Visit note: camera quadcopter for beginners

The customer moulds and assembles plastic toys. They want a toy quadcopter with a camera for first-time pilots, who fly it in living rooms and calm gardens at 5 to 35 °C. It joins a 2.4 GHz handset that they already sell. They plan 100,000 a year.

What it must do:
- Fly for 6 minutes on their stock 3.7 V, 650 mAh pouch cell, 57 x 25 x 6 mm with its protection board. The owner takes the cell out to charge it.
- Lift at least 1.3 times its own weight at full throttle with the cell at 3.7 V, so that a beginner can climb out of trouble.
- Weigh 150 g ready to fly.
- Fit a box 400 mm square and 140 mm high, ready to fly.
- Bump a flat wall, leaning up to 20 degrees toward it, without the blades touching.
- Survive a level drop of 0.5 m onto a hard floor.

The camera is their stock Wi-Fi module: a 17 mm square board, 3.7 V and 0.3 A, on a three-wire plug. The owner aims it by hand from level to at least 50 degrees down, and it stays where it is set. It must clear the ground by 15 mm. The service desk wants to exchange the whole camera unit without opening the body, and nobody should be able to fit it the wrong way round.

The toy standard IEC 62115 applies: the cell's compartment opens only with a tool, and its screw stays with the toy.

Two limits come from their factory. Their moulds take one side slide at most, and they mould no ABS wall under 0.9 mm. Assembly is by hand at benches, with small screwdrivers and plug-in leads.

**Design reasoning**

**1. What flight asks of each rotor**

My first mass sum gives about 170 g, of which motors, cell and camera take 42 g. I size the lift for 170 g, although the target is 150 g. Hover then needs 170 / 4 = 43 g a rotor, and the 1.3 margin needs 55 g. Six minutes from 0.65 Ah allows a mean of 6.5 A with the cell run flat, so hover must stay well below that.

**2. Large, slow propellers on a 160 mm square**

Propellers of about 148 mm on shafts 160 mm apart leave at least 11 mm between neighbouring discs. Propellers of 128 mm on a 140 mm square would make a smaller craft, but at the same mass its ideal hover power is 148 / 128 = 1.16 times as high. That takes hover from 5.4 A to about 6.2 A, or 0.62 Ah in six minutes, with hardly any reserve. A wider square would still fit the box, but longer arms and guards add mass that I don't have.

**3. A geared motor beside each shaft**

Hover takes about 6.4 mN m at 3,850 rpm. The 8.5 x 20 mm coreless motor gives 0.667 mN m/A. Driving directly, it would need 6.4 / 0.667 + 0.14 = 9.7 A, and its 0.38 ohm winding would use up 3.7 V by itself. Small direct-driven propellers fail on flight time: at 65 mm, the ideal hover power is 148 / 65 = 2.3 times as high.

So a 9-tooth pinion drives a 60-tooth gear, module 0.4, at 6.67 to 1. At 1.8 A this gives (1.8 - 0.14) x 0.667 x 6.67 x 0.88 = 6.5 mN m. The controller limits each motor to 2.65 A, which gives 9.8 mN m, 4,800 rpm and about 66 g of lift. The motor then needs 2.24 V of back EMF and 1.01 V for its winding. With 11 A x 55 milliohm = 0.6 V lost on the way, full lift lasts until the cell's voltage at rest falls to 3.85 V.

**4. One carrier sets the gear centres**

Motor and bushes could sit in the shells, but then two thin mouldings would set the 13.8 mm centres. One carrier in PA6-GF30 holds the motor and two sintered bushes, whose outer ends are 24.5 mm apart. The motor's seat is 0.09 mm tight, and damp and heat take about 0.04 mm of that. Three screws clamp the carrier, two inboard of the shaft and one outboard, so the lift acts between them. The gear's hub passes the lift to the lower bush. The 304 shaft has alike knurled ends for the gear and the PA6 propeller adapter.

**5. Two shells make body, arms and pods**

Tube arms with separate pods need joints at both ends and leave wires to be threaded. Two ABS shells, parted at a level seam, let the bench lay drives, board and leads in from above. The wall is the permitted 0.9 mm, so the outside stays plain: dimples 0.25 mm deep would leave 0.65 mm, and panel lines 0.2 mm deep would leave 0.7 mm. At its waist an arm is 19 mm wide and 16 mm deep. Peak lift bends it there by only 0.65 N x 40 mm = 26 N mm, so crashes govern, not flight. Thirteen screws from below close the shells.

**6. Guards stand outside the discs, not round them**

A full hoop at blade height needs struts past the rotor and more mass. I use an open PP rail on two spokes, below the blades and outside them. At its closest it reaches 93.5 mm from the shaft; the blade tip reaches 74.5 mm and stands 31 mm higher. The rail therefore meets a wall first up to atan(19 / 31) = 31 degrees of lean. Two fingers drop into slit sleeves on the pod and one screw holds the lug, so a broken guard is quickly changed.

**7. The camera hangs in a ball under the belly**

The nose is 19 mm wide at its tip, too little for a 17 mm board that tilts. A 40 mm ball in a yoke turns from 6 degrees up to 56 degrees down. An O-ring on each trunnion is squeezed from 1.0 to 0.8 mm and holds the setting. A lug on each cheek stops the tilt before the leads are strained. A slot for 60 degrees would leave only 0.55 mm of ABS beside the O-ring's seat; at 56 degrees it leaves 1.0 mm.

The yoke's shoe slides into belly rails and latches behind a moulded tongue. One side is 1.5 mm wider, so it enters one way only. The lead plugs in through a window beside the belly.

**8. Tall skids, one moulding for both sides**

Four single legs would mean four parts to align. One PP skid joins a front and a rear leg with a bar, and fits either side when turned round. Its roots meet the arms at 82 mm, which leaves 25 mm under the ball. The leg's wall grows from 0.8 mm at the foot to 2.1 mm at the root, as the bending moment does.

**9. A cell bay with a hinged door**

A loose cover gets lost. This ABS door turns on two moulded pins and shuts with an M2 screw, which an E-clip keeps in the door. A PP roof separates the pouch from the board's solder joints, and its two fingers shut the hinge hooks. Foam takes up the cell's length, and a ribbon draws it out.

**10. Currents and leads**

The cell gives 25 x 0.65 = 16 A, and its protection board passes 15 A, against 11 A at most. The slide switch is rated at 0.5 A, so it carries only the 0.42 A for camera, lamps and regulator. The motors are fed past it, through transistors on the FR4 board.

Inside each arm three forks hold the motor leads, and two of them the lamp's leads as well. Three camera leads hang in a slack loop behind the yoke, with a spare turn in the ball so that its halves can be opened. A 31 mm wire on the board is the receiver's aerial.

**Making**

- Shells, door, yoke, ball halves, bezel: injection-moulded ABS. The door parts through its pins and the ball through its trunnion bearings, so neither needs a slide.
- Guards, skids, propellers, bay roof: injection-moulded PP. Only the skid needs a slide, for its root plates.
- Carrier, adapter, acetal gear, clear PC lamp lens: injection moulded, with bores along the draw.
- Shaft: cut from wire, reduced and knurled at both ends, tumbled and ground to 1.96 mm.
- Flight board: two-layer FR4, etched, placed and reflowed.
- Bought: motors with pinions, bushes, cell, camera, LEDs, switch, connectors, O-rings, foam, insert, E-clip, pull ribbon, wire, glue and 38 screws.

**Assembly**

1. Fit insert, lamps and foam in the lower shell; hook in the door and clip its screw.
2. Lay in the cell, then the bay roof.
3. Press up four drives and seat them, each with its outboard screw.
4. Screw down the board, plug in the leads and close the upper shell.
5. Add skids, then guards.
6. Close the ball round the yoke's trunnions, slide the unit into the belly and plug it in.
7. Screw on the propellers, with like hands on each diagonal.

For service, each drive lifts out once the propellers, the upper shell, its motor plug and its own outboard screw are off; a pin through the adapter's screw hole then drives out a worn shaft and its gear.

**Check against the brief**

- 100,000 a year: the processes suit it, but the tools' capacity isn't shown; cavities and cycle times must be settled, for 400,000 guards a year among others.
- 6 minutes: 5.4 A x 0.1 h = 0.54 Ah of 0.65 Ah; to be tested.
- Lift of 1.3 at 3.7 V: estimated at 1.45; to be tested.
- 150 g: missed, at about 170 g. The shells can't go thinner. Will the customer accept 170 g, for which lift and flight time are reckoned?
- 400 x 400 x 140 mm: met, at about 361 mm square and 122 mm high.
- Wall at 20 degrees: clear by geometry, to 31 degrees, but not yet shown for a bump. At 20 degrees, 19 cos 20 - 31 sin 20 = 7 mm is left for the guard's give, which has to be worked out and tested; if it gives more, rail and spokes must be stiffened. A chair leg can still enter between two guards and reach the blades. A child's hand can too, so the blades' tips and edges must be blunted until they don't cut a test finger at full speed, which may cost lift.
- 0.5 m drop and 5 to 35 °C: to be tested.
- Sizes of cell and camera module, removal of the cell: met. The bay is 26.2 mm wide and 6.5 mm high for a cell of 25 x 6 mm, the hatch is as wide, and the ball has about 30 mm inside for the 17 mm board.
- Camera tilt: met, 56 degrees down. Its hold is to be tested.
- Ground clearance: met, 25 mm under the ball; the soft aerial loop hangs to about 20 mm.
- Camera exchange, one way only: met.
- Tool-opened door with captive screw: met; the rest of IEC 62115 is to be tested.
- Handset link: to be tested.
- One slide: met.
- 0.9 mm ABS: met by the main walls, with 1.0 mm beside the ball's O-ring seats and 0.9 mm round its spigot recesses, round the lamps' seats, over the door clip's recess and over the nose screw. Missed at a few edges: 0.7 mm at the mouths of the camera's rails and of the wire forks, and 0.8 mm outside the ball's tilt slots. Can the customer's moulds fill such edges? If not, they must be thickened by up to 0.2 mm.
- Hand assembly: met for screws and leads, but 38 small screws are slow work, and the pressed drives, the heat-set insert and the glued parts need a hand press, a hot iron and glue as well. Can the customer's benches have these? If not, those parts must come ready joined.

Other weak spots: the camera module may reach about 95 °C if left on in still air, so the craft should be switched off after landing. Beginners will forget that, so a transistor on the board cuts the camera's supply when the rotors have stood still too long, until they turn again; a heating test at 35 °C has to set the time. Voltage drop in the board's ground copper upsets the motor current readings, so the controller's program, which is still to be written, must correct each reading for the current of the other motors. Opened past 160 degrees, the door pushes the camera leads aside.

Open, and not yet in the model that follows:

- Before release: blunter blades, the guard's give, the correction of the current readings, the tools' capacity, the time of the camera's cut-off, the thin ABS edges, the answers on mass and on bench tools.

design.py (build123d, millimetres) builds the pieces and their assembly, and ends with product, the parts list, where each made piece names the folder of its shop programs. Its other words: bodies: what moves as one, the first standing still; joins: how the copies of a body hold; joints: a tree, each at 0 in the pose drawn; after: joints that move first; holds_by: the pair that keeps a setting, or hand, or load; flexible: thin and springy; stops: copies that meet at the end of a range; couples: gears, screws, belts and cables; cables: drawn only; order: each copy with the way it comes from, and how far; show: about six seconds of the product at work; comes_out: pulls right out; limbs: a latch, tab or flap that bends as part of its piece; yearly: how many are made in a year; spec: the ratings, loads, sizes and flows of such a product; drives: what moves each axis; tools: tool points with their payload; balances: it walks, flies, swims or balances. Part 1 of 3:

FILE: design.py
"""Toy camera quadcopter: two moulded shells, four geared rotors with guards, two skids and a ball camera."""

import functools
import math

from build123d import *


# Airframe. The nose points to -y. In an arm's own frame, x runs outward through the rotor shaft and y across.
SPAN = 160  # between neighbouring shafts
SEAM = 91.5  # where the shells meet
WALL = 0.9
DRAFT = 1.0  # degrees, on bosses, ribs and pins
RIM_DRAFT = 2.0
GLUE_PLAY = 0.1
BAND = 94.3  # top of the upright band round the upper shell
BELLY = 78.3
NOSE, TAIL = -61, 63
FUSELAGE_STEPS = 48  # between the sections of its skin
# y, rim, shoulder x and z, spine x and z
BACK_ROWS = [(NOSE, 9.5, 8.5, 93.8, 6.4, 94.1), (-53, 16.6, 15.2, 95.4, 10.2, 98.2), (-44, 24.4, 22.4, 96.2, 12.3, 101.2), (-36, 25, 22.8, 99.4, 14, 103.4),
             (-24, 25, 22.8, 102.3, 16.2, 106.2), (-14, 26, 23, 103.2, 17, 107.8), (0, 28, 24, 102.8, 16, 109.4), (20, 31, 26.5, 102.4, 13.6, 110.6),
             (37, 32, 29, 101.4, 11.2, 110.4), (47, 28.4, 25.5, 101.4, 10, 110), (TAIL + 1, 17, 15, 101, 8.5, 107)]
NOSE_BAND = [(NOSE, 92.7), (-50, BAND - 0.3), (TAIL + 1, BAND - 0.3)]  # y and height: the band dips toward the nose
# y, rim, knee z, keel x and z; ahead of the arms and behind them the rim meets the back's
BELLY_ROWS = [(NOSE, 9.5, 90.2, 8, 89.2), (-57, 13.1, 90, 9.4, 86.6), (-52, 17.6, 89.6, 11.5, 85.2), (-44, 24.4, 87.6, 19.2, 79.6), (-37, 25, 84.5, 21.6, BELLY),
              (-14, 25.5, 82.4, 22, BELLY), (0, 26, 82, 22.8, BELLY), (20, 27, 84.5, 23.6, BELLY), (37, 28.4, 87.5, 23.8, BELLY), (44, 29.4, 87.9, 22.8, BELLY),
              (47, 28.4, 88, 22, BELLY), (TAIL + 1, 17, 82, 14.5, BELLY)]
RAMP_FOOT, RAMP_HEAD, RAMP_TOP = 40, 56, 88  # the tail's sloping underside
TAIL_SLOPE = 22  # degrees, the upper shell's tail face
POD_TIP, POD_ROOT, ARM_END = 19, -5, -101
POD_TOP, POD_KNEE, POD_BOTTOM = 102, 73, 65.5
POD_TOP_TIP, POD_BOTTOM_TIP = 12.2, 10.8  # where the top and bottom flats end
# x; rim on the nose's side and on the waist's side
RIM_ROWS = [(POD_TIP + 0.6, 9.75, 9.75), (POD_ROOT, 20, 20), (-11, 17.2, 17.1), (-18, 14.3, 13.9), (-25, 11.9, 11.6), (-32, 10.3, 10.2), (-40, 9.4, 9.7),
            (-52, 10.1, 11.1), (-65, 13.4, 15), (-74, 14.5, 19.1), (-81, 15, 23.2), (-86, 15, 27.3), (ARM_END, 15, 42.5)]
# x; the deck's edge on either side, each with its height; crest; blend
DECK_ROWS = [(POD_TIP + 0.6, 3.3, POD_TOP, 3.3, POD_TOP, POD_TOP + 0.1, 0.5), (POD_ROOT, 12.2, POD_TOP, 12.2, POD_TOP, POD_TOP + 0.1, 0.5),
             (-12, 10.4, 101.8, 10.4, 101.8, POD_TOP + 0.1, 1), (-19, 7.6, 101, 7.6, 101, 101.8, 1.8), (-25, 5.8, 98.8, 5.8, 98.8, 100, 2.2),
             (-32, 5, 97.2, 5, 97.2, 98.6, 2.2), (-40, 4.6, 97.2, 4.6, 97.2, 98.6, 2.2), (-52, 4.8, 98.1, 5, 98.1, 99.8, 2.2), (-65, 5.5, 99.2, 6.4, 99.2, 101.3, 2.5),
             (-78, 6, 100.8, 9.2, 100.2, 102.9, 2.5), (-88, 6, 101.8, 14, 100.6, 103.3, 2.5), (ARM_END, 6, 102, 26, 100.6, 103.3, 2.5)]
# x; knee z; the keel's edge on either side; keel z; blend
KEEL_ROWS = [(POD_TIP + 0.6, POD_KNEE, 2, 2, POD_BOTTOM, 0.5), (POD_ROOT, POD_KNEE, 10, 10, POD_BOTTOM, 0.5), (-10, 74.6, 8.2, 8.2, 66.4, 1.2), (-18, 80, 6, 6, 71.6, 2.2),
             (-24, 84, 5.2, 5.2, 76.6, 2.5), (-31, 86.6, 5, 5, 80.7, 2.2), (-40, 87.8, 5, 5, 82.7, 2), (-52, 88, 5.6, 6.8, 83.4, 2), (-65, 88, 8.5, 11, 83.5, 2),
             (-74, 88, 9.5, 15, 83.5, 2), (-81, 88, 10, 18.6, 83.5, 2), (-88, 88, 10, 24, 83.5, 2), (ARM_END, 88, 10, 37, 83.5, 2)]
WEB_UNDERSIDE = 83.5
VENT_Y, VENT_D = 17, 3.5  # the sprue is drilled out of the belly, and leaves a vent
TAB_X, TAB_Y, TAB_WIDTH, TAB_HIGH = 22.1, 32, 2.8, 2.6  # two small tabs under the belly's rear corners
WING_INSET = 15  # the arms end this far from the middle, inside the fuselage
CAP_TOP, CAP_SHAFT_R, CAP_MOTOR_R, CAP_MOTOR_X = 106.6, 4.2, 6, -14.8  # the raised cap over shaft and motor
COLLAR_R, COLLAR_TOP, HUB_HOLE, CAP_BLEND = 4.9, 107, 7.8, 0.8
CAP_SLOTS = 4
EYE = [(21.7, -46.9, 96.8), (21, -40.4, 100), (13.7, -52, 97.8), (14.9, -54, 96.8)]  # corners of the raised facet on the nose
FACET_AT, FACET_ANGLE = (7.5, 14.8), -22.6  # the middle of a pod's side face
SLEEVE_SHIFT, SLEEVE_WALL, SLEEVE_SLIT, SLEEVE_TOP, SLEEVE_FOOT = 1.8, 1.2, 2.8, 88.7, 77.2  # a slit sleeve on each side face takes a finger of the guard
SLEEVE_CHAMFER = 1.1  # round its foot
SIDE_VENT, TIP_VENT = [(-7, -3.2), (-5.2, -6.1), (0.6, -6.1), (2.4, -3.2)], [(15.6, -3.7), (15.6, 3.7), (13.4, 2.6), (13.4, -2.6)]  # seen from below
GUARD_SCREW_X, GUARD_BOSS_FOOT = 22.6, 86.4
WIRE_CLIPS, CLIP_Y, CLIP_SLOT, CLIP_FLOOR, CLIP_TOP = (-33, -52, -68), 3.2, 1.5, 87.6, 91  # three forks in each arm grip the two motor leads over the lamp's

# Thread-forming screws: diameter, pilot, clearance hole, counterbore, boss
SCREW_D, PILOT, CLEAR, COUNTERBORE, BOSS = 1.7, 1.35, 1.9, 3.6, 3.4
SMALL_D, SMALL_PILOT, SMALL_CLEAR, SMALL_COUNTERBORE, SMALL_BOSS = 1.4, 1.1, 1.6, 3.0, 3.1
SCREW_LENGTH, SMALL_LENGTH = 6, 4
POD_SCREW, TIE_ANGLE = (-8.5, 13.6), 25  # in the arm's frame; it also clamps the carrier, and its boss is tied squarely to the wall
FOOT_X, FOOT_UNDER = 16.2, 85.8  # a third screw clamps the carrier outboard of the shaft, so that the lift acts between the three
BODY_SCREWS = [(0, -53), (31, 8), (-31, 8), (19.5, 49), (-19.5, 49)]
SEAT_THICK = 1.1  # under a screw's head
SPIGOT_D, SPIGOT_HIGH, SPIGOT_PLAY = 3.2, 0.6, 0.15  # locate each carrier on its two bosses

# Rotor drive
MODULE, PINION_TEETH, GEAR_TEETH, SHIFT, BACKLASH = 0.4, 9, 60, 0.4, 0.05
CENTRES = MODULE * (PINION_TEETH + GEAR_TEETH) / 2
PINION_TIP_D = 4.6  # topped, for a tip land of 0.14 and a contact ratio of 1.3
MOTOR_D, MOTOR_L, MOTOR_SHAFT, MOTOR_REACH, MOTOR_NOSE = 8.5, 20, 1.0, 5, 3
MOTOR_FACE, MOTOR_LAND, LEAD_IN = 78.4, 2.7, 0.3
MOTOR_GRIP, BUSH_GRIP = 0.09, 0.045  # the seats are this much tighter; damp and 50 K take 0.04 off the motor's
PINION_FOOT, PINION_LENGTH = 73.5, 3.6
GEAR_FOOT, GEAR_FACE, GEAR_HUB_D, GEAR_HUB_FOOT, GEAR_WEB, GEAR_RIM_R = 74.2, 2.2, 4.4, 70.5, 0.9, 10.2
SHAFT_D, SHAFT_FOOT, SHAFT_LENGTH, SHAFT_CHAMFER = 1.96, 71.5, 40, 0.25
KNURL_D, KNURL_LENGTH, KNURL_CONE, SHAFT_GRIP_D = 1.8, 5.75, 0.2, 1.74  # the knurls rise to 1.9, which passes the bushes
BUSH_BORE, BUSH_D, BUSH_LENGTH = 2, 4, 3
TUBE_FOOT, TUBE_TOP, TUBE_D, TUBE_BORE = 77.5, 102, 5.7, 3.2
DECK_THICK, SPOKE_WIDTH, END_FLOAT = 1, 2.2, 0.25
WEB_END, WEB_DEEP, WEB_SHALLOW = 13, 4.5, 1.4  # under the carrier's spokes
DECK = SEAM - DECK_THICK
ADAPTER_TOP, ADAPTER_D, ADAPTER_FLATS = 118.6, 4.9, 4.0

# Propeller. The blade's surface: radius, heights at BLADE_FRONT and BLADE_BACK, camber, thickness
BLADE_FRONT, BLADE_BACK = -9, 18.5
BLADE_ROWS = [(0, 121.2, 121.2, 0, 1.7), (4, 121.4, 118.3, 0.8, 1.6), (9, 121.7, 113.3, 1.8, 1.2), (15, 122, 111.2, 2.1, 0.95), (22, 122.2, 110.9, 2.2, 0.85),
              (35, 122.4, 111.2, 2.3, 0.8), (52, 122.2, 111.8, 2.2, 0.75), (75, 121.4, 112.8, 1.8, 0.7)]
BLADE_OUTLINE = [(-1, -4.9, 0), (5.5, -7.6, 6), (74.5, 0, 0.8), (69.2, 11, 3), (19.6, 17.6, 1.2), (6.5, 4.6, 7), (-1, 5.7, 0)]  # corners and their radii
HUB_D, HUB_FOOT, HUB_TOP, HUB_RECESS, HUB_FLOOR = 7, 105, 121.2, 4.4, 1.2
BLADE_ANGLES = (87, 27, 125, 55)

# Guard: the rail's centre line, from the middle outward
RAIL_ROWS = [(0, 96.4, 100), (8, 96, 97.6), (16, 94.6, 92.6), (24, 93.2, 89.8), (33, 92.2, 89.2), (43.5, 91.8, 89.2), (53, 92.8, 89.6), (62, 95.4, 93.2), (71, 98.5, 99)]  # across, radius, height
RAIL_D, RAIL_LEVEL, RAIL_GROOVE, RAIL_GROOVE_END = 3.5, 89.2, 1.6, 39
SPOKE_ROOT_D, SPOKE_END_D, SPOKE_END, SPOKE_GROOVE = 4.8, 4.2, 43.5, 2.2
COLLAR_THICK, COLLAR_GAP, GUARD_TOP, GUARD_SKIRT = 1.8, 0.2, 92.6, 89
LUG_D, LUG_WIDTH, LUG_TOP, LUG_SEAT = 6.4, 9, 94.4, 93.8
FINGER_WIDTH, FINGER_BACK, FINGER_THICK, FINGER_FOOT, FINGER_PLAY = 5.8, 0.25, 2.2, 79, 0.15

# Skid: height, rim x, outermost x, the leg's edges in y
LEG_ROWS = [(0, 59.6, 63.4, 50, 56), (2, 59.3, 65.8, 47.5, 58.2), (6, 58.7, 67.4, 44.5, 59.6), (15, 57, 65.6, 42.6, 59.8), (30, 53.6, 61.6, 43.6, 58.4), (45, 49.4, 56.9, 43.8, 55.8),
            (60, 44, 50.8, 42.6, 52), (73, 36.4, 43.7, 39.5, 48), (76, 35.4, 43, 39.4, 47.8), (81.5, 35.2, 43, 39.4, 47.8)]
LEG_WALL, LEG_SKEW, LEG_SKEW_FROM = 0.8, 0.1, 44  # the open side turns inward toward nose and tail
LEG_WALL_ROWS = [(0, LEG_WALL), (25, LEG_WALL), (52, 1.4), (70, 2.1), (85, 2.1)]  # height and wall, which grows with the bending moment
BAR_X, BAR_TOP, BAR_FOOT, BAR_END = 64.6, 10.8, 4.6, 51
ROOT_AT, ROOT_R, ROOT_PEG_AT, ROOT_PEG_R, ROOT_TOP, ROOT_THICK = (38.6, 43.6), 4.8, (28.6, 38), 3, 82, 1.4
ROOT_SCREW, PEG_D, PEG_HIGH = (37.2, 43.6), 2, 1.5
GUSSET_TIP, GUSSET_BACK, GUSSET_FOOT = 26.5, 36.2, 73.6

# Lamps under the arms
LAMP_X, LAMP_D, LAMP_TIP, LAMP_SEAT, LAMP_FLANGE = -40.3, 6, 80.4, 85, 1.05

# Camera
BALL_Z, BALL_R, BALL_FLAT, BALL_TILT, TILT_RANGE = 45.3, 20, 16, 6, 62  # it looks 6 degrees up, at its stop; more range would thin the wall beside the O-rings' seats
BEZEL_D, BEZEL_FACE, BEZEL_RIM, BEZEL_SLEEVE, LENS_DISH, PUPIL = 17, 17.7, 1, 11, 8.4, 2.4
YOKE_OUT, YOKE_IN, YOKE_TOP, YOKE_UNDER, YOKE_DEPTH = 21.2, 15, 73.5, 67.2, 6.4
YOKE_OUT_R, YOKE_IN_R, NECK = 9.5, 3.5, 14
CHEEK_BASE, CHEEK_BASE_R, CHEEK_END, CHEEK_END_R, CHEEK_DOME = 16.2, 12, 21.6, 7, 1
TRUNNION_D, TRUNNION_END = 4, 13.9
LUG_RADIUS, TILT_LUG_D, TILT_LUG_END, LUG_PLAY = 9.8, 2.4, 14.9, 0.2  # a lug on each cheek runs in a slot of the ball: 0.34 N m at a stop is 17 N on each
RING_CORD, RING_SEAT_D, RING_SEAT_DEPTH = 1, 5.6, 1.05  # an O-ring 4 x 1 on each trunnion, squeezed 20 %, holds the tilt
SHOE_WIDTH, SHOE_LENGTH, SHOE_THICK, SHOE_PLAY = 19, 24, 1.4, 0.15  # slides into the belly's rails
SHOE_KEY = 1.5  # shoe and rail are this much wider at +x, so the camera goes in one way only
THUMB_R, THUMB_PROUD = 3.6, 1.1  # the round grip under the shoe's front
RAIL_OUT, RAIL_FOOT, NECK_WALL = 13.8, 75.3, 1.8
MOUTH_DEEP, MOUTH_LENGTH, REST_Y, REST_TOP = 0.9, 1.8, 8, 76.8  # each rail has a ramp at its mouth, and a rest for the shoe at either end
CATCH_HIGH, TONGUE_LENGTH, TONGUE_WIDTH, TONGUE_SLOT = 0.8, 9, 7, 1.05  # a fingernail lifts the tongue to free the shoe
PRESSER_LENGTH, PRESSER_SET = 9.5, 0.4  # a second tongue is sprung this far by the shoe, and presses it on its rests with 1.2 N
BALL_SCREWS, MODULE_SCREWS = [(6, -11), (-6, 11)], [(6.5, 6.5), (-6.5, -6.5)]  # x and z
MODULE_SIDE, MODULE_Y = 17, -8.5
LEAD_SLOT = (5.9, 3.3)  # passes the camera's plug
BALL_VENTS, BALL_VENT_X, BALL_VENT_PITCH, BALL_VENT_WIDTH = 4, -1.1, 3.6, 2.4  # in each row
BALL_VENT_FOOT, BALL_VENT_ANGLE = 6, 65  # where a slot starts and ends, from the lens's axis

# Cell, door and board
CELL_W, CELL_L, CELL_T, CELL_REAR, CELL_FOOT = 25, 57, 6, 41, 79.9  # a 602555 pouch, 2 longer by its protection board
CELL_FRONT = CELL_REAR - CELL_L
BAY, SWELL = CELL_W / 2 + 0.6, 0.5
PAD_WIDTH, PAD_HIGH, PAD_THICK, PAD_SQUEEZE, PAD_X = 6, 5, 3, 0.8, 9.3  # two foam pads at the bay's end take up the cell's length
BAY_END, ROOF = CELL_FRONT - PAD_THICK + PAD_SQUEEZE, CELL_FOOT + CELL_T + SWELL
ROOF_THICK, ROOF_FLARE = 0.8, 20  # the flare at its mouth in degrees
CUSHION = (16, 10, 0.7)
RIBBON_WIDTH, RIBBON_THICK, RIBBON_STUCK, RIBBON_FREE = 9, 0.15, 20, 14
HATCH, HATCH_REAR, DOOR_WIDTH, DOOR_THICK, DOOR_SWING = 2 * BAY, 55.7, 30, 1, 204  # right open, the door lies on the stop of the camera's shoe
DOOR_SCREW_Y, DOOR_SCREW_D, DOOR_SCREW_LENGTH, DOOR_SCREW_PITCH = 58.5, 2, 8, 0.4  # M2, in a heat-set insert
DOOR_THREAD, DOOR_WAIST, DOOR_SEAT, DOOR_PAD_D = 3, 1.5, 1.4, 5.4  # an E-clip on the screw's waist keeps it in the door
ECLIP_D, ECLIP_THICK = 4, 0.4  # DIN 6799, for a groove of 1.5
INSERT_D, INSERT_LENGTH, INSERT_BOSS = 3, 3, 5.8
INSERT_TOP = RAMP_TOP - DOOR_SEAT + DOOR_SCREW_LENGTH
HINGE_Y, HINGE_Z, KNUCKLE_D, PIN_D, PIN_PLAY = 38, 76.4, 3, 2, 0.1  # the door's two pins slide into hooks, which the bay's roof shuts
HOOK_IN, HOOK_OUT, FINGER_DEEP = DOOR_WIDTH / 2 + 0.2, 17.8, 1.4
BOARD_Z, BOARD_THICK, BOARD_HALF, BOARD_FRONT, BOARD_REAR = 88.2, 0.8, 21.5, -12, 36
EAR_END, EAR_REAR = 31.5, 0
BOARD_SCREWS, BOARD_HOLE = [(18.3, -8.8), (18.3, 32.8), (-18.3, 32.8), (-18.3, -8.8)], 1.6
SOCKET_X, MOTOR_SOCKET_Y, LAMP_SOCKET_Y = 18.3, (-1, 25), (8.6, 15.4)  # front and rear
SWITCH_AT, CAMERA_SOCKET_AT, BAROMETER_AT, ANTENNA_PAD = (-28.3, -6), (28.3, -6), (0, -8), (-15.3, -10.4)
SWITCH_L, SWITCH_W, SWITCH_H, SWITCH_LEVER, SWITCH_TRAVEL, SWITCH_PITCH = 8.5, 3.7, 3.5, 3, 2, 2.5
# pins, pitch, length, width, height, pin
MOTOR_CONNECTOR, LAMP_CONNECTOR, CAMERA_CONNECTOR = (2, 2, 5.9, 4.5, 6, 0.5), (2, 1.25, 4.25, 3.2, 4.2, 0.3), (3, 1.25, 5.5, 3.2, 4.2, 0.3)
POWER_CONNECTOR = (2, 3, 8, 4.6, 7, 0)  # on a pigtail: it is plugged outside the hatch, and tucked into the tail
POWER_PAIR_AT, PIGTAIL_Y, PIGTAIL_D, PIGTAIL_HOLE = (-4, 51, 92.5), 27, 1.6, 1.3

CORNERS = [(-1, -1), (1, -1), (1, 1), (-1, 1)]
ARMS = [Location((sx * SPAN / 2, sy * SPAN / 2, 0), (0, 0, math.degrees(math.atan2(sy, sx)))) for sx, sy in CORNERS]
FACETS = [Location((FACET_AT[0], side * FACET_AT[1], 0), (0, 0, FACET_ANGLE if side > 0 else 180 - FACET_ANGLE)) for side in (1, -1)]
SLEEVES = [facet * Pos(side * SLEEVE_SHIFT, 0) for facet, side in zip(FACETS, (1, -1))]
POD_SCREWS = [tuple((arm * Pos(POD_SCREW[0], side * POD_SCREW[1])).position)[:2] for arm in ARMS for side in (1, -1)]
CAMERA = Location((0, 0, BALL_Z), (-BALL_TILT, 0, 0))
UP = (Align.CENTER, Align.CENTER, Align.MIN)


def tan(degrees):
    return math.tan(math.radians(degrees))


def between(rows, at):
    """The row at that station, on curves that pass through the given rows and never overshoot them."""
    rows = sorted(rows)
    rates = [[(v - u) / (b[0] - a[0]) for u, v in zip(a, b)] for a, b in zip(rows, rows[1:])]
    slopes = [rates[0], *([2 * p * q / (p + q) if p * q > 0 else 0 for p, q in zip(a, b)] for a, b in zip(rates, rates[1:])), rates[-1]]
    k = max([0] + [i for i, row in enumerate(rows[:-1]) if row[0] <= at])
    h = rows[k + 1][0] - rows[k][0]
    t = (at - rows[k][0]) / h
    return [(1 + 2 * t) * (1 - t) ** 2 * a + t * (1 - t) ** 2 * h * p + t * t * (3 - 2 * t) * b + t * t * (t - 1) * h * q
            for a, b, p, q in zip(rows[k], rows[k + 1], slopes[k], slopes[k + 1])]


def stations(start, end, count):
    return [start + (end - start) * k / count for k in range(count + 1)]


def inset(outlines, wall, along):
    """Open outlines, one at each station and each running anticlockwise, moved inward by a true wall."""
    moved = []
    for k, corners in enumerate(outlines):
        before, after = outlines[max(k - 1, 0)], outlines[min(k + 1, len(outlines) - 1)]
        sides = []
        for i in range(len(corners) - 1):
            normal = along.cross(corners[i + 1] - corners[i]).normalized()
            step = after[i] + after[i + 1] - before[i] - before[i + 1]
            sides.append((normal, wall * math.hypot(1, step.dot(normal) / step.dot(along))))
        pairs = zip([sides[0], *sides], [*sides, sides[-1]])
        moved.append([p + (m * s + n * t) / (1 + m.dot(n)) for p, ((m, s), (n, t)) in zip(corners, pairs)])
    return moved


def blended(corners, blends):
    """A closed section through the corners, with each inner corner blended over that length."""
    edges, last = [], corners[0]
    for a, p, b, blend in zip(corners, corners[1:], corners[2:], blends):
        start, end = (p + (q - p).normalized() * min(blend, 0.42 * (q - p).length) for q in (a, b))
        edges.append(Edge.make_line(last, start if blend else p))
        if blend:
            edges.append(Edge.make_bezier(start, p, end))
        last = end if blend else p
    return Wire([*edges, Edge.make_line(last, corners[-1]), Edge.make_line(corners[-1], corners[0])])


def post(x, y, root, tip, d, draft=DRAFT):
    """A round boss or pin along z, d across at its tip and drafted toward its root."""
    wide = d / 2 + abs(tip - root) * tan(draft)
    plane = Plane((x, y, root), z_dir=(0, 0, tip - root))
    return Solid.make_cone(wide, d / 2, abs(tip - root), plane) if draft else Solid.make_cylinder(d / 2, abs(tip - root), plane)


def rib(x0, x1, y0, y1, root, tip, draft=DRAFT):
    """A rib, pad or window along z, of these sizes at its tip and drafted toward its root."""
    grow = abs(tip - root) * tan(draft)
    (x0, x1), (y0, y1) = sorted((x0, x1)), sorted((y0, y1))
    with BuildPart() as block:
        with BuildSketch(Plane.XY.offset(root)):
            with Locations(((x0 + x1) / 2, (y0 + y1) / 2)):
                Rectangle(x1 - x0 + 2 * grow, y1 - y0 + 2 * grow)
        extrude(amount=tip - root, taper=draft)
    return block.solid()


def pear(a, ra, b, rb, root, tip, draft=DRAFT):
    """A drafted pad along z round two circles, of these radii at its tip."""
    way = Vector(*b) - Vector(*a)
    along, across = way.normalized(), Vector(-way.Y, way.X).normalized()
    lean = (ra - rb) / way.length
    left, right = (along * lean + across * side * math.sqrt(1 - lean ** 2) for side in (1, -1))
    wires = []
    for z, grow in ((root, abs(tip - root) * tan(draft)), (tip, 0)):
        p, q, r, s = Vector(*a, z), Vector(*b, z), ra + grow, rb + grow
        wires.append(Wire([Edge.make_three_point_arc(p + left * r, p - along * r, p + right * r), Edge.make_line(p + right * r, q + right * s),
                           Edge.make_three_point_arc(q + right * s, q + along * s, q + left * s), Edge.make_line(q + left * s, p + left * r)]))
    return Solid.make_loft(wires, ruled=True)


def window(points, root, tip, draft=DRAFT):
    """A window along z, of this outline at its tip and drafted toward its root."""
    with BuildPart() as steel:
        with BuildSketch(Plane.XY.offset(tip)):
            Polygon(*points, align=None)
        extrude(amount=root - tip, taper=-draft)
    return steel.solid()


def slab(points, plane, half):
    """A profile on that plane, run out to both sides."""
    with BuildPart() as prism:
        with BuildSketch(plane):
            Polygon(*points, align=None)
        extrude(amount=half, both=True)
    return prism.solid()


def on_arms(*solids):
    """Copies on the two arms at +x."""
    return [arm * solid for arm in ARMS[1:3] for solid in solids]


def at_plus_x(solids):
    """The shells are symmetric: they are built at +x, and mirrored."""
    return [solid for solid in solids if solid.center().X > -1]


# The skin


def wing_section(x, side):
    """Corners and blends of an arm's upper (side 1) or lower section; it runs on 2 past the seam."""
    _, nose, waist = between(RIM_ROWS[1:], x) if x <= POD_ROOT else RIM_ROWS[0]
    past = 2 * tan(RIM_DRAFT)
    if side > 0:
        _, ya, za, yb, zb, crest, blend = between(DECK_ROWS[1:], x) if x <= POD_ROOT else DECK_ROWS[0]
        lean = (BAND - SEAM) * tan(RIM_DRAFT)
        corners = [(waist + past, SEAM - 2), (waist - lean, BAND), (yb, zb), (0, crest), (-ya, za), (lean - nose, BAND), (-nose - past, SEAM - 2)]
        blends = [0.7, blend, 0.6, blend, 0.7]
    else:
        _, knee, ya, yb, keel, blend = between(KEEL_ROWS[1:], x) if x <= POD_ROOT else KEEL_ROWS[0]
        lean = (SEAM - knee) * tan(RIM_DRAFT)
        corners = [(-nose - past, SEAM + 2), (lean - nose, knee), (-ya, keel), (yb, keel), (waist - lean, knee), (waist + past, SEAM + 2)]
        blends = [blend] * 4
    return [Vector(x, y, z) for y, z in corners], blends


def make_wing(side, wall):
    """The front and the rear arm of one side with their pods; with a wall, the room inside them."""
    outlines, blends = zip(*(wing_section(x, side) for x in [RIM_ROWS[0][0], *stations(POD_ROOT, ARM_END, 20)]))
    wires = [blended(*pair) for pair in zip(inset(outlines, wall, Vector(1, 0, 0)), blends)]
    if side > 0:
        facets = [((POD_TIP, SEAM), (POD_TIP - 0.1, BAND)), ((POD_TIP - 0.1, BAND), (POD_TOP_TIP, POD_TOP))]
    else:
        facets = [((POD_TIP - 0.8, POD_KNEE), (POD_TIP, SEAM)), ((POD_BOTTOM_TIP, POD_BOTTOM), (POD_TIP - 0.8, POD_KNEE))]
    with BuildPart() as arm:
        add(Solid.make_loft(wires[:2], ruled=True))
        for (x0, z0), (x1, z1) in facets:
            split(bisect_by=Plane((x0, 0, z0), z_dir=(z0 - z1, 0, x1 - x0)).offset(wall))
        add(Solid.make_loft(wires[1:]))
    with BuildPart() as wing:
        add(ARMS[1] * arm.part)
        split(bisect_by=Plane.XZ)
        split(bisect_by=Plane.YZ.offset(WING_INSET))
        mirror(about=Plane.XZ)
    return wing.part


def fuselage_section(y, side):
    """Corners and blends of the fuselage's upper (side 1) or lower section; it runs on 3 past the seam."""
    if side > 0:
        _, rim, shoulder, shoulder_z, spine, spine_z = between(BACK_ROWS, y)
        _, band = between(NOSE_BAND, y)
        half = [(rim + 3 * tan(RIM_DRAFT), SEAM - 3), (rim - 0.1, band), (shoulder, shoulder_z), (spine, spine_z)]
        blends = [0.5, 1.5, 0.8]
    else:
        _, rim, knee, keel, keel_z = between(BELLY_ROWS, y)
        half = [(rim + 3 * tan(RIM_DRAFT), SEAM + 3), (rim - (SEAM - knee) * tan(RIM_DRAFT), knee), (keel, keel_z)]
        blends = [1, 1]
    corners = [(-side * x, z) for x, z in half] + [(side * x, z) for x, z in half[::-1]]
    return [Vector(x, y, z) for x, z in corners], blends + blends[::-1]


def make_fuselage(side, wall):
    """The fuselage above or below the seam; with a wall, the room inside it."""
    outlines, blends = zip(*(fuselage_section(y, side) for y in stations(NOSE + wall, TAIL + 1, FUSELAGE_STEPS)))
    with BuildPart() as fuselage:
        add(Solid.make_loft([blended(*pair) for pair in zip(inset(outlines, wall, Vector(0, 1, 0)), blends)]))
        split(bisect_by=Plane((0, TAIL, SEAM), z_dir=(0, -1, -side * tan(RIM_DRAFT))).offset(wall))
        if side > 0:
            split(bisect_by=Plane((0, TAIL, BAND + 1), z_dir=(0, -1, -tan(TAIL_SLOPE))).offset(wall))
        else:
            shift = wall * tan(RAMP_ANGLE / 2)
            foot, head = Vector(RAMP_FOOT - shift, BELLY + wall), Vector(RAMP_HEAD - shift, RAMP_TOP + wall)
            add(slab([foot - (head - foot) * 0.3, head, (TAIL + 5, head.Y), (TAIL + 5, BELLY - 5)], Plane.YZ, 40), mode=Mode.SUBTRACT)
    return fuselage.part


RAMP_ANGLE = math.degrees(math.atan2(RAMP_TOP - BELLY, RAMP_HEAD - RAMP_FOOT))


def collar_blend():
    """The hollow blend in which a collar meets the pod's top."""
    r, z = COLLAR_R + (COLLAR_TOP - POD_TOP) * tan(RIM_DRAFT), POD_TOP - 0.05
    with BuildPart() as blend:
        with BuildSketch(Plane.XZ):
            with BuildLine():
                RadiusArc((r + CAP_BLEND, z), (r - 0.1, z + 1.3 * CAP_BLEND), 1.4 * CAP_BLEND)
                Polyline((r - 0.1, z + 1.3 * CAP_BLEND), (0, z + 1.3 * CAP_BLEND), (0, z - 0.5), (r + CAP_BLEND, z - 0.5), (r + CAP_BLEND, z))
            make_face()
        revolve(axis=Axis.Z)
    return blend.part


def make_cap(wall):
    """The raised cap over a rotor's shaft and motor."""
    with BuildPart() as cap:
        add(pear((0, 0), CAP_SHAFT_R - wall, (CAP_MOTOR_X, 0), CAP_MOTOR_R - wall, POD_TOP - 3 - wall, CAP_TOP - wall, RIM_DRAFT))
        if not wall:
            fillet(cap.edges().group_by(Axis.Z)[-1], 0.6)
            add(post(0, 0, POD_TOP - 2, COLLAR_TOP, 2 * COLLAR_R, RIM_DRAFT))
            fillet(cap.edges().group_by(Axis.Z)[-1], 0.4)
            add(collar_blend())
    return cap.part


def make_eye():
    """The raised facet on one side of the nose."""
    with BuildPart() as eye:
        middle = sum((Vector(corner[:2]) for corner in EYE), Vector()) / len(EYE)
        for z, size in ((BAND - 0.4, 1.08), (BAND + 6, 0.9)):
            with BuildSketch(Plane((middle.X, middle.Y, z))) as outline:
                Polygon(*[(Vector(corner[:2]) - middle) * size for corner in EYE], align=None)
                fillet(outline.vertices(), 0.6)
        loft(ruled=True)
        a, b, c = (Vector(corner) for corner in EYE[:3])
        split(bisect_by=Plane(a, z_dir=(c - a).cross(b - a)))
    return eye.part


@functools.cache
def make_skin(side, wall=0):
    """The airframe's half at +x, above (side 1) or below the seam; with a wall, the room inside, which runs 1 past the seam."""
    with BuildPart() as skin:
        add(make_fuselage(side, wall))
        split(bisect_by=Plane.YZ)
        add(make_wing(side, wall))
        split(bisect_by=Plane((0, 0, SEAM - side * bool(wall)), z_dir=(0, 0, side)))
        if side > 0:
            add(on_arms(make_cap(wall)))
            if not wall:
                add(make_eye())
        else:
            add([pear((sx * ROOT_AT[0], sy * ROOT_AT[1]), ROOT_R + 0.3 - wall, (sx * ROOT_PEG_AT[0], sy * ROOT_PEG_AT[1]), ROOT_PEG_R + 0.3 - wall, ROOT_TOP + 6.5, ROOT_TOP + wall)
                 for sx, sy in CORNERS[1:3]])
    return skin.part


# Shells


def upper_bosses():
    return [post(x, y, CAP_TOP + 5, SEAM, BOSS, 0.6) for x, y in POD_SCREWS + BODY_SCREWS]


def motor_keepers():
    """Two ribs in each cap keep the motor in its seat in a crash."""
    x = CAP_MOTOR_X
    return on_arms(*(rib(x - WALL, x, y * (MOTOR_D / 2 - 1), y * (CAP_MOTOR_R - 0.4), CAP_TOP, MOTOR_FACE + MOTOR_L + 0.3) for y in (1, -1)))


def upper_pilots():
    depths = [5.3] * len(POD_SCREWS) + [5.4, 5.8, 5.8, 7, 7]
    return [post(x, y, SEAM - 1, SEAM + depth, PILOT, 0) for (x, y), depth in zip(POD_SCREWS + BODY_SCREWS, depths)]


def upper_windows():
    """The hole for each propeller's hub, and the cooling slots over each motor."""
    slot = rib(1.7, 4.3, -0.55, 0.55, CAP_TOP + 1, CAP_TOP - WALL - 0.5)
    slots = [Pos(CAP_MOTOR_X, 0) * Rot(0, 0, (k + 0.5) * 360 / CAP_SLOTS) * slot for k in range(CAP_SLOTS)]
    return on_arms(post(0, 0, COLLAR_TOP + 1, POD_TOP - WALL - 0.5, HUB_HOLE), *slots)


@functools.cache
def make_upper_hollow():
    """All that the upper shell is hollow by."""
    with BuildPart() as hollow:
        add(make_skin(1, WALL))
        add(on_arms(post(0, 0, POD_TOP - 3, CAP_TOP - WALL - 0.3, HUB_HOLE + 0.25)))
        add(at_plus_x(upper_bosses()) + motor_keepers(), mode=Mode.SUBTRACT)
        add(at_plus_x(upper_pilots()))
    return hollow.part


def make_upper_shell():
    with BuildPart() as shell:
        add(make_skin(1))
        add(upper_windows(), mode=Mode.SUBTRACT)
        add(make_upper_hollow(), mode=Mode.SUBTRACT)
        mirror(about=Plane.YZ)
    return shell.part


def screw_seats():
    """x, y, the top and the head's seat of each boss that a shell screw passes through."""
    return [(x, y, DECK, DECK - SPIGOT_HIGH - WALL) for x, y in POD_SCREWS] + [(x, y, SEAM, SEAM - SEAT_THICK) for x, y in BODY_SCREWS]


def locating_tabs(root, tip, reach):
    """Ribs inside each arm's rim."""
    x = -44
    _, nose, waist = between(RIM_ROWS[1:], x)
    tabs = [ARMS[1] * rib(x - 0.5, x + 0.5, y * (rim - WALL - 1.7), y * (rim - WALL - 0.15 + reach), root, tip) for y, rim in ((-1, nose), (1, waist))]
    tabs += [tab.mirror(Plane.XZ) for tab in tabs]
    return tabs + [tab.mirror(Plane.YZ) for tab in tabs]


def wire_clips():
    """The forks that hold the leads down in the middle of the arms at +x."""
    half, mouth = CLIP_SLOT / 2, 0.6
    forks = []
    for x in WIRE_CLIPS:
        with BuildPart() as fork:
            add(rib(x - WALL / 2, x + WALL / 2, CLIP_Y - half - 1.3, CLIP_Y + half + 1.3, LAMP_TIP - 2, CLIP_TOP, 0.6))
            side = [(half - 0.03, CLIP_FLOOR), (half, CLIP_TOP - 2 * mouth), (half + mouth, CLIP_TOP)]
            add(slab([(CLIP_Y + y, z) for y, z in side] + [(CLIP_Y - y, z) for y, z in side[::-1]], Plane.YZ.offset(x), WALL), mode=Mode.SUBTRACT)
        forks.append(ARMS[1] * fork.part)
    return forks + [fork.mirror(Plane.XZ) for fork in forks]


def bay_ribs():
    """The cell's side guides, its end stops, and two runners that ramp down to the hatch's lip."""
    floor = BELLY + WALL - 0.3
    ribs = [rib(x * (BAY + 0.15), x * (BAY + 0.15 + WALL), y0, y1, floor, ROOF) for x in (1, -1) for y0, y1 in ((BAY_END - WALL, -12), (12, 17), (31, 37))]
    ribs += [rib(x * (PAD_X - PAD_WIDTH / 2), x * (BAY + 0.6), BAY_END - WALL - 0.05, BAY_END - 0.05, floor, ROOF, 0.6) for x in (1, -1)]
    runner = [(CELL_FRONT, floor), (RAMP_FOOT - 0.4, floor), (RAMP_FOOT - 0.4, BELLY + WALL - 0.05), (RAMP_FOOT - 5, CELL_FOOT), (CELL_FRONT, CELL_FOOT)]
    return ribs + [slab(runner, Plane.YZ.offset(x * (RIBBON_WIDTH / 2 + 1.25)), WALL / 2) for x in (1, -1)]


def lower_bosses():
    """What stands in the lower shell."""
    floor = BELLY + WALL - 0.3
    tubes = [post(x, y, POD_BOTTOM, top, COUNTERBORE + 2 * WALL, 0.6) for x, y, top, _ in screw_seats()]
    ties = on_arms(*(Location((POD_SCREW[0], y * POD_SCREW[1], 0), (0, 0, y * TIE_ANGLE)) * rib(-1.4, 1.4, y * 1.5, y * 6, POD_BOTTOM, DECK - 0.5, 0.6) for y in (1, -1)))
    feet = on_arms(pear((FOOT_X, 0), SMALL_BOSS / 2, (POD_TIP + 1, 0), WALL / 2, POD_BOTTOM, DECK, 0.6))  # under each carrier's third screw; the tip's vent cores it
    board = [post(x, y, floor, BOARD_Z, BOSS) for x, y in BOARD_SCREWS]
    roots = [post(sx * ROOT_SCREW[0], sy * ROOT_SCREW[1], ROOT_TOP, ROOT_TOP + 5.4, BOSS) for sx, sy in CORNERS]
    roots += [rib(sx * (ROOT_SCREW[0] - 3), sx * (ROOT_AT[0] + ROOT_R), sy * ROOT_SCREW[1] - WALL / 2, sy * ROOT_SCREW[1] + WALL / 2, ROOT_TOP, ROOT_TOP + 4.5) for sx, sy in CORNERS]
    lamps = on_arms(post(LAMP_X, 0, LAMP_TIP, LAMP_SEAT, LAMP_D + GLUE_PLAY + 2 * WALL))
    tail = [post(0, DOOR_SCREW_Y, RAMP_TOP - 1, INSERT_TOP, INSERT_BOSS), rib(-2.2, 2.2, DOOR_SCREW_Y, TAIL, RAMP_TOP, SEAM)]
    over = ECLIP_D / 2 + 0.2 + WALL  # a pad keeps the wall over the recess of the door screw's clip
    tail.append(pear((0, DOOR_SCREW_Y), over, (0, HATCH_REAR - 1), over, RAMP_TOP, RAMP_TOP + ECLIP_THICK + 0.3 + WALL))
    return tubes + ties + feet + board + bay_ribs() + roots + lamps + wire_clips() + locating_tabs(ROOT_TOP, SEAM, 1) + tail


def lower_uprights():
    """What rises past the seam into the upper shell."""
    return locating_tabs(SEAM, SEAM + 1.5, -0.05) + [post(0, DOOR_SCREW_Y, SEAM, INSERT_TOP, INSERT_BOSS)]


def guard_finger(play, root, tip):
    """A guard's finger, with x along the pod's side face; with play, its way in the sleeve."""
    less = (SEAM - tip) * tan(0.6) - play
    return rib(less - FINGER_WIDTH / 2, FINGER_WIDTH / 2 - less, FINGER_BACK + less, FINGER_BACK + FINGER_THICK - less, root, tip, 0.6)


def guard_sleeve():
    """The sleeve, solid and run up to the seam."""
    half, out = FINGER_WIDTH / 2 + FINGER_PLAY + SLEEVE_WALL, FINGER_BACK + FINGER_THICK + FINGER_PLAY + WALL + 0.1
    with BuildPart() as sleeve:
        with BuildSketch(Plane.XY.offset(SEAM)) as outline:
            Polygon((-half, -WALL), (half, -WALL), (half, out), (-half, out), align=None)
            fillet(outline.vertices().group_by(Axis.Y)[-1], SLEEVE_WALL + 0.2)
        extrude(amount=SLEEVE_FOOT - SEAM, taper=0.6)
        chamfer([edge for edge in sleeve.edges().group_by(Axis.Z)[0] if edge.center().Y > -WALL / 2], SLEEVE_CHAMFER)
    return sleeve.solid()


def sleeve_pocket():
    """The finger's way, the slit, and the room over the sleeve for the guard's collar."""
    back = FINGER_BACK - FINGER_PLAY + (SEAM - SLEEVE_TOP) * tan(0.6)
    with BuildPart() as pocket:
        add(rib(-FINGER_WIDTH, FINGER_WIDTH, back, 6, SEAM, SLEEVE_TOP, 0.6))
        add(guard_finger(FINGER_PLAY, SEAM, FINGER_FOOT - 0.4))
        add(rib(-SLEEVE_SLIT / 2, SLEEVE_SLIT / 2, FINGER_THICK, 6, SEAM, FINGER_FOOT + 0.6, 0.6))
        add(guard_sleeve(), mode=Mode.INTERSECT)
    return pocket.solid()


def lower_fittings():
    """What stands out of the lower shell: the guards' bosses and sleeves, the camera's rails, catch and presser, the door's hooks, the belly's tabs."""
    boss = pear((GUARD_SCREW_X, 0), 2.1, (POD_TIP + 0.9, 0), 1.5, SEAM, GUARD_BOSS_FOOT)
    top, half = BELLY + 0.3, SHOE_LENGTH / 2
    rails = [slab([(x * (NECK / 2 + 0.2), top), (x * (NECK / 2 + 0.25), RAIL_FOOT), (x * (RAIL_OUT - 1.8), RAIL_FOOT), (x * RAIL_OUT, top)], Plane.XZ, half - 1) for x in (1, -1)]
    stop = rib(-5, 5, half + 0.1, half + 1.3, top, BELLY - SHOE_THICK - 0.5)
    catch = slab([(-half - 6, top), (-half - 5, BELLY), (-half - 1, BELLY - CATCH_HIGH), (-half - 0.15, BELLY - CATCH_HIGH), (-half - 0.12, top)], Plane.YZ, 3.2)
    low = BELLY - SHOE_PLAY - PRESSER_SET
    presser = slab([(-1.5, top), (-1.5, BELLY), (0, low), (0.5, low), (2, BELLY), (2, top)], Plane.YZ, TONGUE_WIDTH / 2 - 0.5)
    hooks = [rib(x * (HOOK_IN + 0.1), x * (HOOK_OUT + 1.1), HINGE_Y - 2.3, HINGE_Y + 2.4, top + 0.5, HINGE_Z - 2.3) for x in (1, -1)]
    tabs = [rib(x * TAB_X - TAB_WIDTH / 2, x * TAB_X + TAB_WIDTH / 2, TAB_Y - WALL / 2, TAB_Y + WALL / 2, BELLY + WALL - 0.1, BELLY - TAB_HIGH) for x in (1, -1)]
    return on_arms(boss, *(place * guard_sleeve() for place in SLEEVES)) + rails + [stop, catch, presser] + hooks + tabs


def rail_way(width):
    """The shoe's way in the rail at +x, which is formed through the belly: a ramp at its mouth, and a rest at either end."""
    top, end, bed = BELLY + WALL + 0.2, SHOE_LENGTH / 2 - 0.8, REST_TOP - 0.2
    floor = [(-end, REST_TOP - MOUTH_DEEP), (MOUTH_LENGTH - end, REST_TOP), (-REST_Y, REST_TOP), (1 - REST_Y, bed), (REST_Y - 1, bed), (REST_Y, REST_TOP), (end, REST_TOP)]
    with BuildPart() as way:
        add(rib(NECK / 2 + 0.1, width + 0.1, -end + 0.1, end - 0.1, top, RAIL_FOOT))
        add(slab([*floor, (end, top), (-end, top)], Plane.YZ, RAIL_OUT), mode=Mode.INTERSECT)
    return way.solid()


def keyed_way():
    return rail_way(SHOE_WIDTH / 2 + SHOE_KEY)


def lower_pockets():
    """What is formed from above: blind pilots, the carriers' recesses, the guards' sleeves, the camera's rails and the door's hooks."""
    pilots = [post(x, y, BOARD_Z + 1, BOARD_Z - 6, SMALL_PILOT, 0) for x, y in BOARD_SCREWS]
    pilots += on_arms(post(GUARD_SCREW_X, 0, SEAM + 1, GUARD_BOSS_FOOT + WALL, PILOT, 0), post(FOOT_X, 0, SEAM, SEAM - SMALL_LENGTH - 0.6, SMALL_PILOT, 0))
    recesses = [post(x, y, SEAM, DECK - SPIGOT_HIGH, SPIGOT_D + SPIGOT_PLAY, 0) for x, y in POD_SCREWS]
    recesses += [post(0, DOOR_SCREW_Y, INSERT_TOP + 1, SEAM, INSERT_D, 0)]
    seat = PIN_D / 2 + PIN_PLAY
    hook = rib(HOOK_IN, HOOK_OUT, HINGE_Y - seat, HINGE_Y + seat + FINGER_DEEP + 0.1, BELLY + 2 * WALL, HINGE_Z - seat)
    return pilots + recesses + on_arms(*(place * sleeve_pocket() for place in SLEEVES)) + [rail_way(SHOE_WIDTH / 2), hook]

def door_screw_room():
    """Under the insert: the room that the undone screw swings out of, and a recess for its clip that is open toward the hatch."""
    with BuildPart() as room:
        for z, length, width in ((RAMP_TOP - 0.1, 2.1, 2.6), (SEAM, 0.1, 2.4)):
            with BuildSketch(Plane((0, DOOR_SCREW_Y + length / 2, z))):
                SlotCenterToCenter(length, width, rotation=90)
        loft(ruled=True)
    half = ECLIP_D / 2 + 0.2
    return [room.solid(), pear((0, DOOR_SCREW_Y), half, (0, HATCH_REAR - 1), half, RAMP_TOP - 1, RAMP_TOP + ECLIP_THICK + 0.3)]


def tongue_slots(tip, root):
    """The slots round a tongue of the belly."""
    inside, half, beyond = BELLY + WALL + 0.3, TONGUE_WIDTH / 2, tip + math.copysign(TONGUE_SLOT, tip - root)
    return [rib(x * half, x * (half + TONGUE_SLOT), root, beyond, BELLY - 1, inside) for x in (1, -1)] + [rib(-half - 0.5, half + 0.5, tip, beyond, BELLY - 1, inside)]


def lower_windows():
    """What is formed from below: counterbores, screw holes, vents, the tongues' slots and the openings."""
    inside, half = BELLY + WALL + 0.3, SHOE_LENGTH / 2
    screws = [post(x, y, POD_BOTTOM - 1, seat, COUNTERBORE, 0.6) for x, y, _, seat in screw_seats()]
    screws += [post(x, y, seat, top, CLEAR, 0) for x, y, top, seat in screw_seats()]
    screws += [post(sx * ROOT_SCREW[0], sy * ROOT_SCREW[1], ROOT_TOP - 1, ROOT_TOP + 5.4, PILOT, 0) for sx, sy in CORNERS]
    screws += [post(sx * ROOT_PEG_AT[0], sy * ROOT_PEG_AT[1], ROOT_TOP - 1, ROOT_TOP + WALL + 0.3, PEG_D + 0.15, 0) for sx, sy in CORNERS]
    side_vent = FACETS[0] * window(SIDE_VENT, POD_BOTTOM, POD_KNEE)
    pods = on_arms(side_vent, side_vent.mirror(Plane.XZ), window(TIP_VENT, POD_BOTTOM, FOOT_UNDER), post(LAMP_X, 0, LAMP_TIP, LAMP_SEAT, LAMP_D + GLUE_PLAY, 0))
    tongues = tongue_slots(-half - 0.1, -half - TONGUE_LENGTH) + tongue_slots(-1.6, PRESSER_LENGTH)
    vents = [rib(x * 7.4, x * 12.2, y, y + 1.6, BELLY - 1, inside) for x in (1, -1) for y in stations(15, 33, 5)]
    hatch = rib(-HATCH / 2, HATCH / 2, RAMP_FOOT + 0.2, HATCH_REAR - 0.3, BELLY - 1, RAMP_TOP + 2)
    return screws + door_screw_room() + pods + tongues + vents + [hatch]


def lower_ports():
    """The slot for the switch's lever, and the window for the camera's socket."""
    (sx, sy), (cx, cy) = SWITCH_AT, CAMERA_SOCKET_AT
    return [rib(sx - 1.25, sx + 1.25, sy - 2.5, sy + 2.5, WEB_UNDERSIDE - 1, WEB_UNDERSIDE + WALL + 0.3),
            rib(cx - 1.9, cx + 1.9, cy - 3.1, cy + 3.1, WEB_UNDERSIDE - 1, WEB_UNDERSIDE + WALL + 0.8)]


@functools.cache
def make_lower_hollow():
    """All that the lower shell is hollow by."""
    with BuildPart() as hollow:
        add(make_skin(-1, WALL))
        add(at_plus_x(lower_bosses() + lower_uprights()), mode=Mode.SUBTRACT)
        add(at_plus_x(lower_pockets()))
    return hollow.part


@functools.cache
def make_lower_body():
    with BuildPart() as body:
        add(make_skin(-1))
        add(at_plus_x(lower_fittings() + lower_uprights()))
        split(bisect_by=Plane.YZ)
        add(at_plus_x(lower_windows()), mode=Mode.SUBTRACT)
    return body.part


def make_lower_shell():
    with BuildPart() as shell:
        add(make_lower_body())
        add(make_lower_hollow(), mode=Mode.SUBTRACT)
        mirror(about=Plane.YZ)
        add(lower_ports() + [keyed_way()], mode=Mode.SUBTRACT)
        with Locations((0, VENT_Y, BELLY + WALL + 0.5)):
            Hole(VENT_D / 2, WALL + 1)
    return shell.part


def door_line(offset):
    """The door's profile in y and z, that far under the tail."""
    shift = offset * tan(RAMP_ANGLE / 2)
    head = (RAMP_HEAD + shift, RAMP_TOP - offset)
    return [(HINGE_Y + shift, head[1] - (RAMP_HEAD - HINGE_Y) * tan(RAMP_ANGLE)), head, (TAIL - 0.7, head[1])]


def make_battery_door():
    """Hinged on two moulded pins at the belly's rear edge and screwed shut."""
    with BuildPart() as door:
        add(slab(door_line(0) + door_line(DOOR_THICK)[::-1], Plane.YZ, DOOR_WIDTH / 2))
        fillet(door.edges().filter_by(Axis.Z).group_by(Axis.Y)[-1], 2)
        with Locations(Location((0, HINGE_Y, HINGE_Z), (0, 90, 0))):
            Cylinder(KNUCKLE_D / 2, DOOR_WIDTH)
            Cylinder(PIN_D / 2, 2 * (HOOK_OUT - 0.3))
        chamfer(door.faces().sort_by(Axis.X)[0].edges() + door.faces().sort_by(Axis.X)[-1].edges(), LEAD_IN)
        root = BELLY + (CELL_REAR + 0.8 - RAMP_FOOT) * tan(RAMP_ANGLE) - 0.6
        add([rib(x * (BAY - 3.8), x * (BAY - 0.8), CELL_REAR + 0.06, CELL_REAR + 1.6, root, CELL_FOOT + 3.5) for x in (1, -1)])  # hold the cell against its pads
        add(post(0, DOOR_SCREW_Y, RAMP_TOP - DOOR_THICK / 2, RAMP_TOP - DOOR_SEAT, DOOR_PAD_D))
        with Locations((0, DOOR_SCREW_Y, RAMP_TOP)):
            Hole(DOOR_SCREW_D / 2 + 0.1)
    return door.part


def roof_line(offset):
    """The bay roof's profile in y and z, that far above its underside: it flares behind the board."""
    knee = BOARD_REAR + 0.4
    return [(BAY_END - WALL, ROOF + offset), (knee, ROOF + offset), (CELL_REAR, ROOF + offset + (CELL_REAR - knee) * tan(ROOF_FLARE))]


def make_bay_roof():
    """A wall between the cell and the board's solder joints, trapped under the board; its two fingers shut the door's hooks."""
    seat, ring = HINGE_Y + PIN_D / 2 + PIN_PLAY, BOSS / 2 + 0.15 + ROOF_THICK
    inner, outer = HOOK_IN + 0.2, HOOK_OUT - 0.2
    with BuildPart() as roof:
        add(slab(roof_line(0) + roof_line(ROOF_THICK)[::-1], Plane.YZ, BAY + WALL))
        with BuildSketch(Plane.XY.offset(ROOF)):
            for x, y in BOARD_SCREWS:
                with Locations(((x + math.copysign(BAY, x)) / 2, y)):
                    Rectangle(abs(x) - BAY, 2 * ring - 0.4)
            with Locations(*[(x * (inner + outer) / 2, seat + FINGER_DEEP + 0.05) for x in (1, -1)]):
                Rectangle(outer - inner + 0.4, seat + FINGER_DEEP - BOARD_SCREWS[1][1], align=(Align.CENTER, Align.MAX))
        extrude(amount=ROOF_THICK)
        add([post(x, y, ROOF, BOARD_Z, 2 * ring) for x, y in BOARD_SCREWS])
        add([rib(x * inner, x * outer, seat, seat + FINGER_DEEP - 0.1, ROOF, HINGE_Z - PIN_D / 2 + 0.1, 0.6) for x in (1, -1)])
        add([rib(x * (inner + 0.7), x * (outer - 0.7), HINGE_Y - 0.7, seat + 0.5, ROOF, HINGE_Z + PIN_D / 2 + PIN_PLAY, 0.6) for x in (1, -1)])
        with Locations(*[(x, y, BOARD_Z) for x, y in BOARD_SCREWS]):
            Hole(ring - ROOF_THICK)
    return roof.part


# Guard, in the arm's frame


def rail_point(y):
    _, radius, z = between([(-a, r, h) for a, r, h in RAIL_ROWS[1:]] + RAIL_ROWS, y)
    return Vector(math.sqrt(radius ** 2 - y ** 2), y, z)


def rail_path():
    return Edge.make_spline([rail_point(y) for y in stations(-RAIL_ROWS[-1][0], RAIL_ROWS[-1][0], 32)])


def spoke_planes():
    """Each spoke's own frame, with z along it from its root, and its length."""
    ends = [((facet * Pos(0, SPOKE_ROOT_D / 2 + COLLAR_GAP + 0.1, SEAM)).position, rail_point(side * SPOKE_END)) for facet, side in zip(FACETS, (1, -1))]
    return [(Plane(a, x_dir=(b - a).cross(Vector(0, 0, 1)).cross(b - a), z_dir=b - a), (b - a).length) for a, b in ends]


def spoke_grooves():
    """The spokes are cored from below."""
    return [Plane(plane.origin, x_dir=plane.z_dir, z_dir=plane.x_dir).location * rib(1.2, length - 2.4, -SPOKE_GROOVE / 2, SPOKE_GROOVE / 2, -3, 0.9, 2) for plane, length in spoke_planes()]


def rail_groove():
    """So is the rail between them."""
    wires = []
    for y in stations(-RAIL_GROOVE_END, RAIL_GROOVE_END, 26):
        at, ahead = rail_point(y), rail_point(y + 0.1)
        across, half = (ahead - at).cross(Vector(0, 0, 1)).normalized(), RAIL_GROOVE / 2
        wires.append(Wire.make_polygon([at + across * u + Vector(0, 0, z) for u, z in ((half + 0.15, -3), (half, 0.6), (-half, 0.6), (-half - 0.15, -3))]))
    return Solid.make_loft(wires)


def guard_outline(offset):
    """The three outer faces of a pod, that far outside them."""
    start = (FACETS[0] * Pos(-SPOKE_ROOT_D / 2 - 0.5, offset)).position
    corner = (POD_TIP + offset, start.Y + (POD_TIP + offset - start.X) * tan(FACET_ANGLE))
    return [(start.X, start.Y), corner, (corner[0], -corner[1]), (start.X, -start.Y)]


def make_guard():
    with BuildPart() as guard:
        for z in (GUARD_SKIRT, SEAM, GUARD_TOP):
            lean = abs(z - SEAM) * tan(DRAFT)
            with BuildSketch(Plane.XY.offset(z)):
                Polygon(*(guard_outline(COLLAR_GAP + lean) + guard_outline(COLLAR_GAP + COLLAR_THICK - lean)[::-1])[::-1], align=None)
        loft(ruled=True)
        add(rib(POD_TIP - 1, POD_TIP + 3, -2.3, 2.3, GUARD_SKIRT - 1, SEAM), mode=Mode.SUBTRACT)  # clears the boss
        add([post(GUARD_SCREW_X, 0, SEAM, LUG_TOP, LUG_D), rib(POD_TIP + COLLAR_GAP + 0.1, GUARD_SCREW_X - 1, -LUG_WIDTH / 2, LUG_WIDTH / 2, SEAM, LUG_TOP - 0.4)])
        add([place * guard_finger(0, SEAM, FINGER_FOOT) for place in SLEEVES])
        for plane, length in spoke_planes():
            with BuildSketch(Plane(plane.origin, x_dir=plane.x_dir, z_dir=-plane.y_dir)):
                with BuildLine():
                    a, b = SPOKE_ROOT_D / 2, SPOKE_END_D / 2
                    RadiusArc((0, -a), (a, 0), -a)
                    Line((a, 0), (b, length))
                    RadiusArc((b, length), (0, length + b), -b)
                    Line((0, length + b), (0, -a))
                make_face()
            revolve(axis=Axis(plane.origin, plane.z_dir))
        path = rail_path()
        for u in stations(0, 1, 48):
            with BuildSketch(Plane(path @ u, x_dir=(path % u).cross(Vector(0, 0, 1)).cross(path % u), z_dir=path % u)):
                Circle(RAIL_D / 2)
        loft()
        add(spoke_grooves() + [rail_groove()], mode=Mode.SUBTRACT)
        with Locations((GUARD_SCREW_X, 0, LUG_TOP)):
            CounterBoreHole(CLEAR / 2, COUNTERBORE / 2, LUG_TOP - LUG_SEAT)
    return guard.part


# Skid, as it stands at +x


def make_leg(wall):
    """The front leg as a solid that runs on past its open side; with a wall, its channel."""
    wires = []
    for z in [wall, 1.5 + wall / 2, 3.5, 6, *stations(10, 70, 10), 73, 76, 79, LEG_ROWS[-1][0] + wall]:
        _, rim, out, near, far = between(LEG_ROWS, z)
        ahead = between(LEG_ROWS, z + 0.5)
        thick = between(LEG_WALL_ROWS, z)[1] * bool(wall)
        out, near, far = (v + way * thick * math.hypot(1, min(abs(w - v) * 2, 1)) for v, w, way in zip((out, near, far), ahead[2:], (-1, 1, -1)))
        back = 0.6 + bool(wall)
        a, b = Vector(rim - back, -near, z), Vector(rim - LEG_SKEW * (far - LEG_SKEW_FROM) - back, -far, z)
        reach, lean = (out - (a.X + b.X) / 8) / 0.75, 0.06 * (far - near)
        points = [b, Vector(reach, lean - far, z), Vector(reach, -near - 3 * lean, z), a]
        if not wires:  # the sole is drafted
            points = [p + Vector(0, 0, (p.X - b.X) * tan(DRAFT)) for p in points]
        wires.append(Wire([Edge.make_bezier(*points), Edge.make_line(points[-1], points[0])]))
    return Solid.make_loft(wires)


@functools.cache
def make_skid_inboard():
    """All that lies inboard of the skid's open side."""
    line = [(between(LEG_ROWS, z)[1], z) for z in stations(0, LEG_ROWS[-1][0], 27)]
    with BuildPart() as inboard:
        with BuildSketch(Plane.XZ.offset(LEG_SKEW_FROM), mode=Mode.PRIVATE) as profile:
            with BuildLine():
                Spline(*line)
                Polyline(line[-1], (line[-1][0], 130), (-40, 130), (-40, -40), (line[0][0], -40), line[0])
            make_face()
        extrude(profile.sketch, amount=-LEG_SKEW_FROM)
        extrude(profile.sketch, amount=60, dir=(-LEG_SKEW, -1, 0))
        mirror(about=Plane.XZ)
    return inboard.part


def skid_bar(wall):
    """The bar between the legs; with a wall, what makes an angle section of it."""
    lean = 9 * tan(DRAFT)
    foot = BAR_FOOT - 2 * bool(wall)
    return slab([(BAR_X - 9 - wall, foot - lean), (BAR_X - wall, foot), (BAR_X - wall, BAR_TOP - wall), (BAR_X - 9 - wall, BAR_TOP - wall + lean)], Plane.XZ, BAR_END)


ROOT_UNDERSIDE = Plane((ROOT_SCREW[0], 0, ROOT_TOP - ROOT_THICK), z_dir=(tan(DRAFT), 0, 1))


@functools.cache
def make_skid_body(wall=0):
    """Legs and bar, solid; with a wall, their channels."""
    leg = make_leg(wall)
    with BuildPart() as body:
        add(skid_bar(wall))
        if wall:
            end = LEG_SKEW_FROM - 1.2
            add(slab([(BAR_X - 12, -end - 0.3), (BAR_X + 2, -end), (BAR_X + 2, end), (BAR_X - 12, end + 0.3)], Plane.XY, BAR_TOP + 2), mode=Mode.INTERSECT)
        add([leg, leg.mirror(Plane.XZ)])
        split(bisect_by=ROOT_UNDERSIDE, keep=Keep.BOTTOM)
    return body.part
